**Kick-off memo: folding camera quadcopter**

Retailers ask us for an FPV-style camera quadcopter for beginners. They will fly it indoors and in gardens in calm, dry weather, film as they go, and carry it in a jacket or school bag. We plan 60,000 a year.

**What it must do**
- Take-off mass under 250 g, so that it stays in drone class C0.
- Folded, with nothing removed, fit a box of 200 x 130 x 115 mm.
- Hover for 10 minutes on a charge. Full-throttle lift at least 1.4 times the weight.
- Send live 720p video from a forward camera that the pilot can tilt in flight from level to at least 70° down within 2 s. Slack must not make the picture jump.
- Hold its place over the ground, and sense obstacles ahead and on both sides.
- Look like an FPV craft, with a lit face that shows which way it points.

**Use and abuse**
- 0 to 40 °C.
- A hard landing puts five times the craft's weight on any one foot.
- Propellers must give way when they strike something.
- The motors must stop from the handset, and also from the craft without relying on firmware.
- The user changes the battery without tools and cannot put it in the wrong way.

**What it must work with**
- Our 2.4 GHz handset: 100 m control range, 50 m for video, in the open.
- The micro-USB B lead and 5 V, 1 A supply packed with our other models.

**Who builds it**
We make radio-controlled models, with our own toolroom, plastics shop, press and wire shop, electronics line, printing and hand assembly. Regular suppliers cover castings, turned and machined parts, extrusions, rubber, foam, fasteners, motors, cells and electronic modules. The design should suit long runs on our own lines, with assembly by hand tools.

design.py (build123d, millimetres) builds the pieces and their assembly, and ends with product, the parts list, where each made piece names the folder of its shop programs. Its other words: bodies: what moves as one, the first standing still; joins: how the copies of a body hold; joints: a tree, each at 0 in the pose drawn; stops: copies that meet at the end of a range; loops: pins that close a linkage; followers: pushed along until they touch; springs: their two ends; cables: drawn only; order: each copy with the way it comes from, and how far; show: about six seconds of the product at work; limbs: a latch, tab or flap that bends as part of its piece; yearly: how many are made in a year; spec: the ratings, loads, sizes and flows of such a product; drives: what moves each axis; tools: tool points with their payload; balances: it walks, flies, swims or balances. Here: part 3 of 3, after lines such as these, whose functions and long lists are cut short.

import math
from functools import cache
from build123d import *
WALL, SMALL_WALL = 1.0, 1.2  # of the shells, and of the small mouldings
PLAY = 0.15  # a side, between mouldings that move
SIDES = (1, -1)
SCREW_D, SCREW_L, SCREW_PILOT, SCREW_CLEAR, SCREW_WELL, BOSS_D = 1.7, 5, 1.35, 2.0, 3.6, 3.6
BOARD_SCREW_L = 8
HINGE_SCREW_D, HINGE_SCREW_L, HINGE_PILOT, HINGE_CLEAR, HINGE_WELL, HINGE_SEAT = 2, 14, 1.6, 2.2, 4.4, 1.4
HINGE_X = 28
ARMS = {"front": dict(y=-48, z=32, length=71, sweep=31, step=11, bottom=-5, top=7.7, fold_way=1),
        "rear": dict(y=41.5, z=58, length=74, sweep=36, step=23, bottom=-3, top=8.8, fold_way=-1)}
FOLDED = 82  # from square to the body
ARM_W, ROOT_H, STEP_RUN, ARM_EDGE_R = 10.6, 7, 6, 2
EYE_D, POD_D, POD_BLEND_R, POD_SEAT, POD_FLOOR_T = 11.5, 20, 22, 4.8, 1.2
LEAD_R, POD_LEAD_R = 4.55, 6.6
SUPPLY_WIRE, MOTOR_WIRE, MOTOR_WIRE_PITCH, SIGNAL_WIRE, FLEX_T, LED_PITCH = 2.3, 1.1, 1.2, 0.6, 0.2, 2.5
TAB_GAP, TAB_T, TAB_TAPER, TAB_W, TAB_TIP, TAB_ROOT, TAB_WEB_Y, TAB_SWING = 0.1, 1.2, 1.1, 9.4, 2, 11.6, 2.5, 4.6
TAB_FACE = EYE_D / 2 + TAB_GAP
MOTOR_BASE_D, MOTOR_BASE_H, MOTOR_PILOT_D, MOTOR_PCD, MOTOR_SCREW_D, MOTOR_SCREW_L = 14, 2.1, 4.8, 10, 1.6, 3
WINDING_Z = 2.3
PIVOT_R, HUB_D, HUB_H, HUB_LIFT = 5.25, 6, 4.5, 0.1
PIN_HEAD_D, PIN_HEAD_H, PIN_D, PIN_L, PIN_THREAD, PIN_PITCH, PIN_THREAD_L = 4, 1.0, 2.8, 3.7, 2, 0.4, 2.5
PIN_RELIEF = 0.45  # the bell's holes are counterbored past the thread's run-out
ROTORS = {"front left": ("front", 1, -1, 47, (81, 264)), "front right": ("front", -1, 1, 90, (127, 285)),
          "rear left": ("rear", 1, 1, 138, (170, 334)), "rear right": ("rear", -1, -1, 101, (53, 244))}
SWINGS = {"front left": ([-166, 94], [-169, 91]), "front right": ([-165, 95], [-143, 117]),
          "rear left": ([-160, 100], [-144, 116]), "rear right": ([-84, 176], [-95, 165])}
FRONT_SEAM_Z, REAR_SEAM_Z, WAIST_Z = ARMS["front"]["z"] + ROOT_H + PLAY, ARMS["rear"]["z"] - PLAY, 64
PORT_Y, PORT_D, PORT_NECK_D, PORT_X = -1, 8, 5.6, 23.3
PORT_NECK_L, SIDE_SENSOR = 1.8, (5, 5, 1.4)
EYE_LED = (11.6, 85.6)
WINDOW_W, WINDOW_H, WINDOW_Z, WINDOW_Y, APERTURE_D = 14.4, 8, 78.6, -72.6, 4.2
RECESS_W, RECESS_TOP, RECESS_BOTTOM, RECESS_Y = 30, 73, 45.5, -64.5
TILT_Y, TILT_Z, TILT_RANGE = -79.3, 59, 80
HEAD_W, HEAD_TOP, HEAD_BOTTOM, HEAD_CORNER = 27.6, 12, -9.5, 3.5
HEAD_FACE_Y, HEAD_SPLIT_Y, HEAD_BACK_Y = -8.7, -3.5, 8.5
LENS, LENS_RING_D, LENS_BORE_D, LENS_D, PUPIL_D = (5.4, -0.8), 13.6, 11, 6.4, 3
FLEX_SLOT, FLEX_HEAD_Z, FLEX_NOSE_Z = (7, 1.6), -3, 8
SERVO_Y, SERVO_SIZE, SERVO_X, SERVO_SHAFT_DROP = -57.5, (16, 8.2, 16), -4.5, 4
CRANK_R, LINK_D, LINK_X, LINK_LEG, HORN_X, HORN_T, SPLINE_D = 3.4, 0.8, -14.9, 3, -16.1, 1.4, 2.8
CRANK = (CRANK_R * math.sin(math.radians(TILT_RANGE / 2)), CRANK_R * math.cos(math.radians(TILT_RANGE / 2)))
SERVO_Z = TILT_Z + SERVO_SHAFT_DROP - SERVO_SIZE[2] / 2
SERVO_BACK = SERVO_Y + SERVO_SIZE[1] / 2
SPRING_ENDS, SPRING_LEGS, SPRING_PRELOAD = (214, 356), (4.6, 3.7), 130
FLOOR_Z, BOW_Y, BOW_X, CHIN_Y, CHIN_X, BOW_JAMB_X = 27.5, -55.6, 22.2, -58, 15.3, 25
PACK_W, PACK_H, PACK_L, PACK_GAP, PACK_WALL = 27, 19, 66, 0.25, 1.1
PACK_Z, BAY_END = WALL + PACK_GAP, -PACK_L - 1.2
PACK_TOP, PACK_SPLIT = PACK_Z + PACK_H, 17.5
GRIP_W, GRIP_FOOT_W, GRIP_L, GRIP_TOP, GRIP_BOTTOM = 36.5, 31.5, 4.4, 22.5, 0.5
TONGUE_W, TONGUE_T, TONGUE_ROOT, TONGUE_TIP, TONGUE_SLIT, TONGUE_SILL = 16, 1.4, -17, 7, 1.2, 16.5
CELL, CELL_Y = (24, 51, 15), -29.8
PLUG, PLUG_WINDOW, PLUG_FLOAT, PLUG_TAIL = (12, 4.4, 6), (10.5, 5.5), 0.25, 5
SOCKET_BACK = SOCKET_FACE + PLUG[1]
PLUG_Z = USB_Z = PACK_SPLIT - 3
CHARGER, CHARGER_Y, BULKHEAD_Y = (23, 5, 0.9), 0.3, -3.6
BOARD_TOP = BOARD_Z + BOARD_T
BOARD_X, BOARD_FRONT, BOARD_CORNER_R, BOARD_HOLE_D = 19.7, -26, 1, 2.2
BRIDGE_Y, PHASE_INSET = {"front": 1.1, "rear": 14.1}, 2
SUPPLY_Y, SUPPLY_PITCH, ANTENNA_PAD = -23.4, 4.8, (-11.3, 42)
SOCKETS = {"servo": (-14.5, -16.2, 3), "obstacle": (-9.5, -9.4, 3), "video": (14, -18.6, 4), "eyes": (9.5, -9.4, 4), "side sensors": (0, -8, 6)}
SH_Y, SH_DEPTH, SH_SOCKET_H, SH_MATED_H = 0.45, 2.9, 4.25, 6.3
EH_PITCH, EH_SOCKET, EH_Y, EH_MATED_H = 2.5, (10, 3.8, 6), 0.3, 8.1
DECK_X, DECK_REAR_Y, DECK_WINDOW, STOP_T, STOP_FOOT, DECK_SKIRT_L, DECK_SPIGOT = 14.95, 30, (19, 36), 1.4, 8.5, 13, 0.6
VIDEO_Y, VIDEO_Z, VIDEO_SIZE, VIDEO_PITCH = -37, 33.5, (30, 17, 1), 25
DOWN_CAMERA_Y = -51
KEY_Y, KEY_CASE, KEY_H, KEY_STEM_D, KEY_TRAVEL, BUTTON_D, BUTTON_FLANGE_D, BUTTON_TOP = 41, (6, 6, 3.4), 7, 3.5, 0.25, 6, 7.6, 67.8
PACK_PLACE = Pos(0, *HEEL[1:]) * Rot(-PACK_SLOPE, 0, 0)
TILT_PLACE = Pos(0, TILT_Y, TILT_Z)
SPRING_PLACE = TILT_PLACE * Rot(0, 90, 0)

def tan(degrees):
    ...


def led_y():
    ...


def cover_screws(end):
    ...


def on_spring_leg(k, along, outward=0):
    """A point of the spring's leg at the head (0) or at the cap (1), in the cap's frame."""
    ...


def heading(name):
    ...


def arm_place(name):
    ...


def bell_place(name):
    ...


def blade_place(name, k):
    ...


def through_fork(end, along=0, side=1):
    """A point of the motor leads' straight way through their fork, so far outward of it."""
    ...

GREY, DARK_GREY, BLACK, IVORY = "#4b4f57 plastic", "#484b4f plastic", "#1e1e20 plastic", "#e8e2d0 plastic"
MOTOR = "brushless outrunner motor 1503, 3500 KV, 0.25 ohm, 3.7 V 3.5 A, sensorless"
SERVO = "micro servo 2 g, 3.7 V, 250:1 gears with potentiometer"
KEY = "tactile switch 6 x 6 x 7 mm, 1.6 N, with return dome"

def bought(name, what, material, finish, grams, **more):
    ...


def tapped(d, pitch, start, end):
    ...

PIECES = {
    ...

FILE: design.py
    **bought("Motor bell", MOTOR, "steel", "chrome", 3.2, threads=[tapped(PIN_THREAD, PIN_PITCH, (s * PIVOT_R, 0, -PIN_RELIEF), (s * PIVOT_R, 0, -PIN_THREAD_L)) for s in SIDES]),
    **bought("Tilt servo", SERVO, "ABS", BLACK, 2.0), **bought("Tilt servo output", SERVO, "acetal (POM)", "white plastic", 0.1),
    **bought("Servo horn", "micro servo horn, one arm, hole 3.4 mm from the shaft", "acetal (POM)", "white plastic", 0.05),
    **bought("Camera module", "camera module 720p, 8 x 8 mm, with flex cable", "PC", "#2a0c12 plastic", 0.7),
    **bought("Obstacle sensor", "infrared obstacle sensor module 2.7 to 5.5 V", "PC", "#101014 plastic", 0.4),
    **bought("Video board", "Wi-Fi video and optical flow module, 3.7 V 1 W", "FR4", "#16305c plastic", 2.6),
    **bought("Power key", KEY, "PA6", "stainless steel", 0.1), **bought("Power key plunger", KEY, "brass", "brass", 0.02),
    **bought("Battery cell", "lithium polymer pouch cell 3.7 V 1.8 Ah 10C with protection circuit and thermistor", "aluminium", "aluminium", 31),
    **bought("Charger board", "micro-USB switch-mode charger module 5 V 1 A for one lithium cell, 92% efficient", "FR4", "#16305c plastic", 0.7),
    **bought("Pack socket", "battery blade connector 2-pin 20 A, socket", "PA6", BLACK, 0.6),
    **bought("Bay plug", "battery blade connector 2-pin 20 A, snap-in plug", "PA6", BLACK, 0.6),
    **bought("Three-pole socket", "JST SH socket BM03B-SRSS-TB", "PA6", IVORY, 0.05), **bought("Three-pole plug", "JST SH plug SHR-03V-S", "PA6", IVORY, 0.03),
    **bought("Four-pole socket", "JST SH socket BM04B-SRSS-TB", "PA6", IVORY, 0.06), **bought("Four-pole plug", "JST SH plug SHR-04V-S", "PA6", IVORY, 0.04),
    **bought("Six-pole socket", "JST SH socket BM06B-SRSS-TB", "PA6", IVORY, 0.08), **bought("Six-pole plug", "JST SH plug SHR-06V-S", "PA6", IVORY, 0.06),
    **bought("Motor socket", "JST EH socket B3B-EH-A", "PA6", IVORY, 0.2), **bought("Motor plug", "JST EH plug EHR-3", "PA6", IVORY, 0.2),
    **bought("Lead sleeve", "silicone sleeve 2.5 x 3.3 mm", "silicone", BLACK, 0.02),
    **bought("Barometer foam", "open-cell foam pad 3 mm, self-adhesive", "foam", BLACK, 0.01),
    "Eye LED": {"bought": "LED 3", "finish": "#30343a plastic"},
    **bought("Side obstacle sensor", "infrared obstacle sensor module 2.7 to 5.5 V, emitter and receiver in a 3 mm barrel", "PC", "#101014 plastic", 0.15),
    "Screw": {"bought": f"TAPPING {SCREW_D}x{SCREW_L}"}, "Board screw": {"bought": f"TAPPING {SCREW_D}x{BOARD_SCREW_L}"},
    "Hinge screw": {"bought": f"TAPPING {HINGE_SCREW_D}x{HINGE_SCREW_L}"}, "Horn screw": {"bought": "TAPPING 1.4x3"},
    "Motor screw, locking patch": {"bought": f"ISO7045 M{MOTOR_SCREW_D}x{MOTOR_SCREW_L}"},
}


def copies(piece, *numbers):
    return [f"{piece}-{n}" for n in numbers]


def point(place, x=0, y=0, z=0):
    return [round(v, 3) for v in (place * Pos(x, y, z)).position]


def way(place, x, y, z):
    return [round(b - a, 3) for a, b in zip(point(place), point(place, x, y, z))]


def turn(angle):
    return round((angle + 180) % 360 - 180, 1)


def rotor_parts(name):
    """The copies that make one arm with its rotor."""
    (end, side, hand), k = ROTORS[name][:3], list(ROTORS).index(name)
    same_hand = [n for n in ROTORS if ROTORS[n][2] == hand].index(name)
    return dict(arm=f"{name.capitalize()} arm-1", cover=f"{end.capitalize()} arm cover-{SIDES.index(side) + 1}", stator=f"Motor stator-{k + 1}", bell=f"Motor bell-{k + 1}",
                motor_screws=copies("Motor screw, locking patch", *range(3 * k + 1, 3 * k + 4)), cover_screws=copies("Screw", 2 * k + 9, 2 * k + 10),
                blades=copies("Anticlockwise blade" if hand > 0 else "Clockwise blade", 2 * same_hand + 1, 2 * same_hand + 2), pins=copies("Blade screw, thread lock", 2 * k + 1, 2 * k + 2))


def fold_sense(name):
    return ROTORS[name][1] * ARMS[ROTORS[name][0]]["fold_way"]


def fold_range(name):
    return FOLDED + ARMS[ROTORS[name][0]]["sweep"]


def spread(name):
    """Both blades flung straight out."""
    bell, blades = ROTORS[name][3:]
    return {f"{name} blade {k + 1}": turn(bell + 180 * k - blades[k]) for k in (0, 1)}


def stowed(name, turns=0):
    """The rotor turned along its arm, with the inner blade swung clear of the hinge block."""
    hand, bell = ROTORS[name][2:4]
    blades = spread(name)
    blades[f"{name} blade 2"] += fold_sense(name) * STOW_SPLAY
    return {f"{name} rotor": (hand * (heading(name) - bell)) % 360 + 360 * turns, **blades}


def detent(name):
    """The canopy's tab beside one arm, which bends inward about its root."""
    end, side = ROTORS[name][:2]
    x, y, cheek = side * (HINGE_X - TAB_FACE - TAB_T / 2), ARMS[end]["y"], ARMS[end]["z"] - PLAY
    root = cheek + TAB_ROOT - 0.6
    return {"name": f"{name} detent", "of": "Canopy-1", "box": [[x - 0.9, y - TAB_W / 2 - 0.3, cheek + TAB_TIP - 0.5], [x + 0.9, y + TAB_W / 2 + 0.3, root]],
            "at": [x, y, root], "axis": [0, side, 0], "range": [0, TAB_SWING]}


STOW_SPLAY = 22
PARTS = {name: rotor_parts(name) for name in ROTORS}
PACK_OUT = way(PACK_PLACE, 0, 1, 0)
ABOVE, BELOW, AHEAD, BEHIND, LEFT, RIGHT = [0, 0, 1], [0, 0, -1], [0, -1, 0], [0, 1, 0], [1, 0, 0], [-1, 0, 0]
LATCH_DOWN = -5.5
BOARD_SOCKETS = [*copies("Three-pole socket", 1, 2), *copies("Four-pole socket", 1, 2), "Six-pole socket-1", *copies("Motor socket", 1, 2, 3, 4)]
LEAD_SLEEVES = copies("Lead sleeve", 1, 2, 3, 4)
LEAD_PLUGS = [name.replace("socket", "plug") for name in BOARD_SOCKETS]

BODIES = {"frame": ["Chassis-1"], "camera": ["Camera front-1", "Camera back-1", "Camera module-1"],
          "servo horn": ["Tilt servo output-1", "Servo horn-1", "Horn screw-1"], "tilt link": ["Tilt link-1"],
          "battery": ["Battery tray-1", "Battery lid-1", "Battery cell-1", "Charger board-1", "Pack socket-1"],
          "button": ["Power key plunger-1", "Power button-1"]}
JOINTS = [
    {"name": "camera tilt", "type": "hinge", "on": "frame", "moves": "camera", "at": [0, TILT_Y, TILT_Z], "axis": LEFT, "range": [0, TILT_RANGE]},
    {"name": "tilt servo", "type": "hinge", "on": "frame", "moves": "servo horn", "at": [HORN_X, SERVO_Y, TILT_Z], "axis": LEFT, "range": [0, TILT_RANGE]},
    {"name": "link pin", "type": "hinge", "on": "servo horn", "moves": "tilt link", "at": [HORN_X - HORN_T / 2, SERVO_Y + CRANK[0], TILT_Z + CRANK[1]], "axis": LEFT},
    {"name": "battery slide", "type": "slide", "on": "frame", "moves": "battery", "at": point(PACK_PLACE, 0, -PACK_L / 2, PACK_Z + PACK_H / 2), "axis": PACK_OUT,
     "range": [0, PACK_L + 5], "comes_out": True, "lifted": True, "holds_by": ["battery latch", "Chassis-1"]},
    {"name": "power button", "type": "slide", "on": "frame", "moves": "button", "at": [0, KEY_Y, BUTTON_TOP], "axis": BELOW, "range": [0, KEY_TRAVEL],
     "holds_by": ["Power key plunger-1", "Power key-1"]}]
DRIVES = [{"joint": "tilt servo", "by": ["Tilt servo-1", "Tilt servo output-1"], "rated": 0.01, "peak": 0.02, "speed": 60}]
STOPS, ARM_GROUPS = [], []
for name, part in PARTS.items():
    BODIES[f"{name} arm"] = [part["arm"], part["cover"], part["stator"], *part["motor_screws"], *part["cover_screws"]]
    BODIES[f"{name} bell"] = [part["bell"], *part["pins"]]
    # The arms are folded with the craft in the hand, and pushed home against their stops
    JOINTS += [{"name": f"{name} fold", "type": "hinge", "on": "frame", "moves": f"{name} arm", "at": point(arm_place(name), z=ROOT_H / 2), "axis": [0, 0, fold_sense(name)],
                "range": [0, fold_range(name)], "after": stowed(name), "lifted": True, "holds_by": [f"{name} detent", part["arm"]]},
               {"name": f"{name} rotor", "type": "hinge", "on": f"{name} arm", "moves": f"{name} bell", "at": point(bell_place(name)), "axis": [0, 0, ROTORS[name][2]]}]
    for k, blade in enumerate(part["blades"]):
        BODIES[f"{name} blade {k + 1}"] = [blade]
        JOINTS.append({"name": f"{name} blade {k + 1}", "type": "hinge", "on": f"{name} bell", "moves": f"{name} blade {k + 1}", "at": point(blade_place(name, k), z=HUB_H / 2),
                       "axis": ABOVE, "range": SWINGS[name][k], "holds_by": "load"})
    DRIVES.append({"joint": f"{name} rotor", "by": [part["stator"], part["bell"]], "rated": 0.006, "peak": 0.009, "speed": 9000 * 6})
    STOPS += [{"joint": f"{name} fold", "at": at, "between": [part["arm"], "Chassis-1"]} for at in (0, fold_range(name))]
    ARM_GROUPS.append({"group": f"{name} arm", "steps": [
        {"put": [part["arm"]]}, {"put": [part["stator"], part["bell"]], "from": ABOVE, "travel": 15}, {"put": part["motor_screws"], "from": BELOW, "travel": 20},
        {"put": [part["cover"]], "from": BELOW, "travel": 15}, {"put": part["cover_screws"], "from": BELOW, "travel": 12}]})


def put(names, side, travel):
    return {"put": names if isinstance(names, list) else [names], "from": side, "travel": travel}


# The bay plug's two leads are soldered into the board while it is still loose from the deck. A motor's crimped leads are drawn through
# its arm and their sleeve, then clicked into their plug. All plugs and flex cables go in from above, before the canopy.
# One grip across both caps holds the camera group, whose spring rests on its stop; the horn goes on with the head down and the link slack.
ORDER = [
    *ARM_GROUPS,
    {"group": "camera", "steps": [
        {"put": ["Camera front-1"]}, put("Camera module-1", BEHIND, 12), put("Camera back-1", BEHIND, 10), put("Tilt link-1", RIGHT, 8),
        put("Tilt spring-1", LEFT, 8), put("Camera cap-1", LEFT, 8), put("Camera cap-2", RIGHT, 10)]},
    {"group": "nose", "steps": [
        {"put": ["Nose-1"]}, put(["Left eye-1", "Right eye-1", "Sensor window-1"], AHEAD, 8), put([*copies("Eye LED", 1, 2), "Obstacle sensor-1"], BEHIND, 15),
        put("@camera", AHEAD, 35), put(copies("Screw", 3, 4), BEHIND, 20), put(["Tilt servo-1", "Tilt servo output-1"], BEHIND, 20), put("Servo clamp-1", BEHIND, 10),
        put(copies("Screw", 1, 2), BEHIND, 12), put("Servo horn-1", RIGHT, 10), put("Horn screw-1", RIGHT, 10)]},
    {"group": "battery", "steps": [
        {"put": ["Battery tray-1"]}, *[put(piece, way(PACK_PLACE, 0, 0, 1), 25) for piece in ("Battery cell-1", "Charger board-1", "Pack socket-1", "Battery lid-1")]]},
    {"group": "board", "steps": [{"put": ["Flight board-1"]}, put([*BOARD_SOCKETS, "Barometer foam-1"], ABOVE, 8), put(["Power key-1", "Power key plunger-1"], ABOVE, 8), put("Power button-1", ABOVE, 8)]},
    {"group": "deck", "steps": [{"put": ["Battery deck-1"]}, put("Bay plug-1", PACK_OUT, 22), put("@board", ABOVE, 10)]},
    *[{"group": f"port {k}", "steps": [{"put": [f"Side port-{k}"]}, put(f"Side obstacle sensor-{k}", inside, 6)]} for k, inside in ((1, RIGHT), (2, LEFT))],
    {"put": ["Chassis-1"]}, put(["Camera module-2", "Video board-1"], ABOVE, 45), put(copies("Screw", 7, 8), ABOVE, 40),
    put("@deck", ABOVE, 45), put(copies("Board screw", 1, 2, 3, 4), ABOVE, 20), put("@port 1", ABOVE, 12), put("@port 2", ABOVE, 12),
    put("@nose", ABOVE, 40), put(copies("Screw", 5, 6), ABOVE, 70),
    *[put(f"@{name} arm", ABOVE, 45) for name in ROTORS],
    put(LEAD_SLEEVES, ABOVE, 8), put(LEAD_PLUGS, ABOVE, 8),
    put("Canopy-1", ABOVE, 70), put(copies("Hinge screw", 1, 2, 3, 4), BELOW, 25),
    put([blade for part in PARTS.values() for blade in part["blades"]], ABOVE, 10), put(copies("Blade screw, thread lock", *range(1, 9)), ABOVE, 12),
    put("@battery", PACK_OUT, PACK_L + 10)]


# ---------------------------------------------------------------- wiring

def run(body, d, corners, place=Location()):
    """The points and headings of a wire that lies on one body, bent round each corner."""
    corners = [Vector(point(place, *corner)) for corner in corners]
    ways = [(b - a).normalized() for a, b in zip(corners, corners[1:])]
    stations = [(corners[0], ways[0])]
    for corner, before, after in zip(corners[1:], ways, ways[1:]):
        angle = before.get_angle(after)
        reach = max(3.6 * max(d, 0.8) * tan(angle / 2), 1.5)
        crown = corner + (after - before).normalized() * reach * tan(angle / 4)
        stations += [(corner - before * reach, before), *[(crown, (before + after).normalized())] * (angle > 45), (corner + after * reach, after)]
    stations.append((corners[-1], ways[-1]))
    return [[body, [round(v, 2) for v in at], [round(v, 3) for v in along]] for at, along in stations]

def cable(d, colour, *runs):
    return {"d": d, "finish": f"{colour} rubber", "through": [station for stations in runs for station in stations]}


def lead(d, colour, corners, body="frame", place=Location()):
    return cable(d, colour, run(body, d, corners, place))


def motor_lead(name, k):
    """From the windings through the base's notch, along the arm's channel, up through its eye, round the hinge boss in a free loop, through the fork and down into its plug."""
    end, side = ROTORS[name][:2]
    arm, s, step = ARMS[end], fold_sense(name), k * MOTOR_WIRE_PITCH
    pod, screws, lane = arm["length"] - POD_LEAD_R, cover_screws(end), s * 3
    in_arm = [(pod, s * step, POD_SEAT + WINDING_Z), (pod, s * step, 0.3 - step), (screws[1] + 1, lane, 1.2 - step), (screws[0] - 2, lane, 3 - step), (11, s * step, 3),
              (LEAD_R, s * step, 3), (LEAD_R, s * step, ROOT_H)]
    loop_y, pole_x, pole_y = arm["y"] + 5.2 * arm["fold_way"], BOARD_X - PHASE_INSET, BRIDGE_Y[end] - arm["fold_way"] * k * EH_PITCH
    plug_top = BOARD_TOP + EH_MATED_H
    over_board = (pole_x, step - 22, plug_top + 6) if end == "front" else (13.5, 23.5, plug_top + 4.6)
    in_body = [(31.6, loop_y, through_fork(end, 7.2)[2]), through_fork(end, 7.2), through_fork(end, -6), over_board, (pole_x, pole_y, plug_top + (5.3 if end == "front" else 6.4))]
    in_body = [(side * x, y, z - step) for x, y, z in in_body] + [(side * pole_x, pole_y, plug_top)]
    return cable(MOTOR_WIRE, ("red", "black", "blue")[k], run(f"{name} arm", MOTOR_WIRE, in_arm, arm_place(name)), run("frame", MOTOR_WIRE, in_body))


def plugged(socket, starts, colours, rise=4):
    """The wires of one plug, each from its first corners into its pole."""
    x, y, poles = SOCKETS[socket]
    ends = [[(x + k - (poles - 1) / 2, y + SH_Y, BOARD_TOP + SH_MATED_H + z) for z in (rise, 0)] for k in range(poles)]
    return [lead(SIGNAL_WIRE, colour, start + end) for start, end, colour in zip(starts, ends, colours.split())]


def all_cables():
    plug_back, sensor_back = BAY_END - STOP_T - PLUG_TAIL, WINDOW_Y + 2 * WALL + 2.2
    video_top, flex_y = VIDEO_Z + VIDEO_SIZE[2], VIDEO_Y - 6.2
    led_legs = [(s, leg * LED_PITCH / 2) for s in (-1, 1) for leg in (-1, 1)]
    cables = [motor_lead(name, k) for name in ROTORS for k in (-1, 0, 1)]
    for x, colour in ((-SUPPLY_PITCH / 2, "red"), (SUPPLY_PITCH / 2, "black")):
        out = point(PACK_PLACE, x, plug_back - 7.6, PLUG_Z)
        cables += [lead(SUPPLY_WIRE, colour, [point(PACK_PLACE, x, plug_back, PLUG_Z), out, (x, out[1], 67.5), (x, SUPPLY_Y, 67.5), (x, SUPPLY_Y, BOARD_TOP)]),
                   lead(SUPPLY_WIRE, colour, [(x, CELL_Y - CELL[1] / 2, PLUG_Z), (x, SOCKET_BACK, PLUG_Z)], "battery", PACK_PLACE)]
    over_cell = PACK_Z + WALL + CELL[2] + SIGNAL_WIRE / 2
    for x, colour in ((9.8, "red"), (-9.8, "black"), (-10.5, "white")):
        corners = [(x, CELL_Y - CELL[1] / 2 + 2, over_cell), (x, CHARGER_Y, over_cell), (x, CHARGER_Y, USB_Z - 1.5)]
        cables.append(lead(SIGNAL_WIRE, colour, corners, "battery", PACK_PLACE))
    cables += plugged("servo", [[(k - 11, y, SERVO_Z) for y in (SERVO_BACK, SERVO_BACK + 8)] for k in range(3)], "yellow red black", 6)
    cables += plugged("obstacle", [[(k, y, WINDOW_Z) for y in (sensor_back, sensor_back + 8)] for k in (-1, 0, 1)], "red black white", 7)
    cables += plugged("video", [[(7.2 + k, VIDEO_Y + 3, z) for z in (video_top, 68)] for k in range(4)], "red black yellow white")
    cables += plugged("eyes", [[(s * EYE_LED[0] + leg, led_y() + y, EYE_LED[1]) for y in (4, 14)] for s, leg in led_legs], "red black red black", 12)
    sensor_x, sensor_front = PORT_X - PORT_NECK_L - SIDE_SENSOR[2] / 2, PORT_Y - SIDE_SENSOR[0] / 2
    side_legs = [(s, WAIST_Z + 1 + s * k) for s in (-1, 1) for k in (1, 0, -1)]
    cables += plugged("side sensors", [[(s * sensor_x, sensor_front, z), (s * sensor_x, -6.5, z), (s * 12, -6.5, z), (s * 7, -6.5, z + 3.5)] for s, z in side_legs], "red black white red black white")
    in_head = [(LENS[0], y, z) for y, z in ((HEAD_SPLIT_Y, LENS[1]), (0, LENS[1]), (4, FLEX_HEAD_Z), (HEAD_BACK_Y, FLEX_HEAD_Z))]
    behind_nose = [(LENS[0], y, z) for y, z in ((RECESS_Y, TILT_Z + FLEX_NOSE_Z), (flex_y, TILT_Z + FLEX_NOSE_Z), (flex_y, video_top + 1.2))]
    x, y = ANTENNA_PAD
    return [*cables, cable(FLEX_T, "orange", run("camera", FLEX_T, in_head, TILT_PLACE), run("frame", FLEX_T, behind_nose)),
            lead(FLEX_T, "orange", [(0, DOWN_CAMERA_Y, FLOOR_Z + WALL + 4), (0, DOWN_CAMERA_Y, 39), (-LENS[0], flex_y, 39), (-LENS[0], flex_y, video_top + 1.2)]),
            lead(SIGNAL_WIRE, "grey", [(x, y, BOARD_TOP), (x, y, 62), (x, y - 27, 72)])]


def for_all(pose):
    return {joint: value for name in ROTORS for joint, value in pose(name).items()}


def spun(turns):
    return for_all(lambda name: {f"{name} rotor": 360 * turns})


product = {
    "name": "Folding camera quadcopter",
    "yearly": 60000,
    "balances": True,
    "pieces": PIECES,
    "bodies": BODIES,
    # The button lies on the key's stem, kept in by its flange under the canopy's guide. The plugs hold by their friction locks,
    # the sleeves are squeezed in rigid forks, and cell and foam are taped
    "joins": [*[[piece, "Nose-1", "glue"] for piece in ("Left eye-1", "Right eye-1", "Sensor window-1", "Obstacle sensor-1", "Eye LED-1", "Eye LED-2")],
              *[[f"Side port-{k}", "Chassis-1", "glue"] for k in (1, 2)], *[[f"Side obstacle sensor-{k}", f"Side port-{k}", "glue"] for k in (1, 2)],
              ["Camera module-1", "Camera front-1", "glue"], ["Camera back-1", "Camera front-1", "glue"], ["Camera module-2", "Chassis-1", "glue"],
              *[[sleeve, "Chassis-1", "clamp"] for sleeve in LEAD_SLEEVES], ["Barometer foam-1", "Flight board-1", "glue"],
              ["Bay plug-1", "Battery deck-1", "snap"], ["Power key-1", "Flight board-1", "solder"], ["Power button-1", "Power key plunger-1", "rests"],
              *[[socket, "Flight board-1", "solder"] for socket in BOARD_SOCKETS], *[[plug, socket, "press"] for plug, socket in zip(LEAD_PLUGS, BOARD_SOCKETS)],
              *[[piece, "Battery tray-1", "glue"] for piece in ("Battery cell-1", "Charger board-1", "Pack socket-1")], ["Battery lid-1", "Battery tray-1", "weld"]],
    "joints": JOINTS,
    "loops": [{"between": ["tilt link", "camera"], "at": [-HEAD_W / 2 + WALL / 2, TILT_Y + CRANK[0], TILT_Z + CRANK[1]], "axis": LEFT}],
    "springs": [{"copy": "Tilt spring-1", "from": ["camera", point(SPRING_PLACE, *on_spring_leg(0, SPRING_LEGS[0]))],
                 "to": ["frame", point(SPRING_PLACE, *on_spring_leg(1, SPRING_LEGS[1]))]}],
    "stops": STOPS,
    "followers": [{"joint": "battery latch", "between": ["battery latch", "Chassis-1"], "toward": 1},
                  *[{"joint": f"{name} detent", "between": [f"{name} detent", part["arm"]], "toward": -1} for name, part in PARTS.items()]],
    # The stern cams the latch down as the pack goes in; only a thumb on its pad, with about 4 N, lets the pack out
    "limbs": [{"name": "battery latch", "of": "Battery lid-1", "box": [[-TONGUE_W / 2 - 0.4, TONGUE_ROOT, PACK_TOP - TONGUE_T - 0.2], [TONGUE_W / 2 + 0.4, TONGUE_TIP + 1, GRIP_TOP]],
               "at": point(PACK_PLACE, 0, TONGUE_ROOT, PACK_TOP - TONGUE_T / 2), "axis": LEFT, "range": [LATCH_DOWN, 0]},
              *[detent(name) for name in ROTORS]],
    "drives": DRIVES,
    "tools": [{"on": "Camera module-1", "at": point(TILT_PLACE, LENS[0], HEAD_FACE_Y, LENS[1]), "payload_kg": 0}],
    # Rails: CELL 3.7 V, 15 A at most, from the cell through pack socket, bay plug and two 0.75 mm2 leads to the flight board;
    #   VBAT 3.7 V 15 A, from CELL through the two transistors of the main switch; VSW 3.7 V 1 A, from VBAT through a resettable fuse;
    #   +3V3 0.15 A, from CELL through a linear regulator that the latch chip enables together with the main switch.
    # Motors, 3.5 A each at most (2.9 A rms a lead): three 24 AWG leads and a 3 A plug from its own sensorless bridge on VBAT; no encoders or brakes.
    #   A bridge's controller shuts it off when the back EMF of a blocked rotor stays away.
    #   Without the controller, a comparator on the bridge's 10 milliohm shunt latches it off after 0.3 s of pulses over 6 A, until the power is switched off.
    # Tilt servo: VSW and a timer output, three-pole plug. Obstacle sensor: VSW and an input, three-pole plug.
    # Side obstacle sensors, each with its own emitter and receiver: VSW and an input each, six-pole plug.
    # Eye lamps: VSW through a resistor each, a low-side transistor and a four-pole plug.
    # Video board: VSW and a serial port, four-pole plug; a flex cable from each camera. Radio: a 31 mm wire antenna.
    # Stop: the power key opens the main switch through a latch chip, with no firmware between, and so takes the supply off all bridges;
    #   the remote's stop command shuts the bridges, and pulling the pack cuts all power.
    # Charging: micro-USB 5 V 1 A in the pack, with a third lead to the cell's thermistor; the charger loses 0.35 W behind a bulkhead,
    #   and breathes through the latch's slits. The cell's protection circuit is its fuse.
    "cables": all_cables(),
    "order": ORDER,
    "show": [{"move": for_all(spread), "seconds": 0.4},
             {"move": {**spun(4), "tilt servo": TILT_RANGE}, "seconds": 1.8, "steady": True},
             {"move": {**spun(7), "tilt servo": 0}, "seconds": 1.3, "steady": True},
             {"move": for_all(lambda name: stowed(name, 7)), "seconds": 0.6},
             {"move": for_all(lambda name: {f"{name} fold": fold_range(name)}), "seconds": 1.2},
             {"move": for_all(lambda name: {f"{name} fold": 0}), "seconds": 1.2}],
    "spec": {"grams": 161, "volts": 3.7, "watts": 20, "run_hours": 0.17},
}
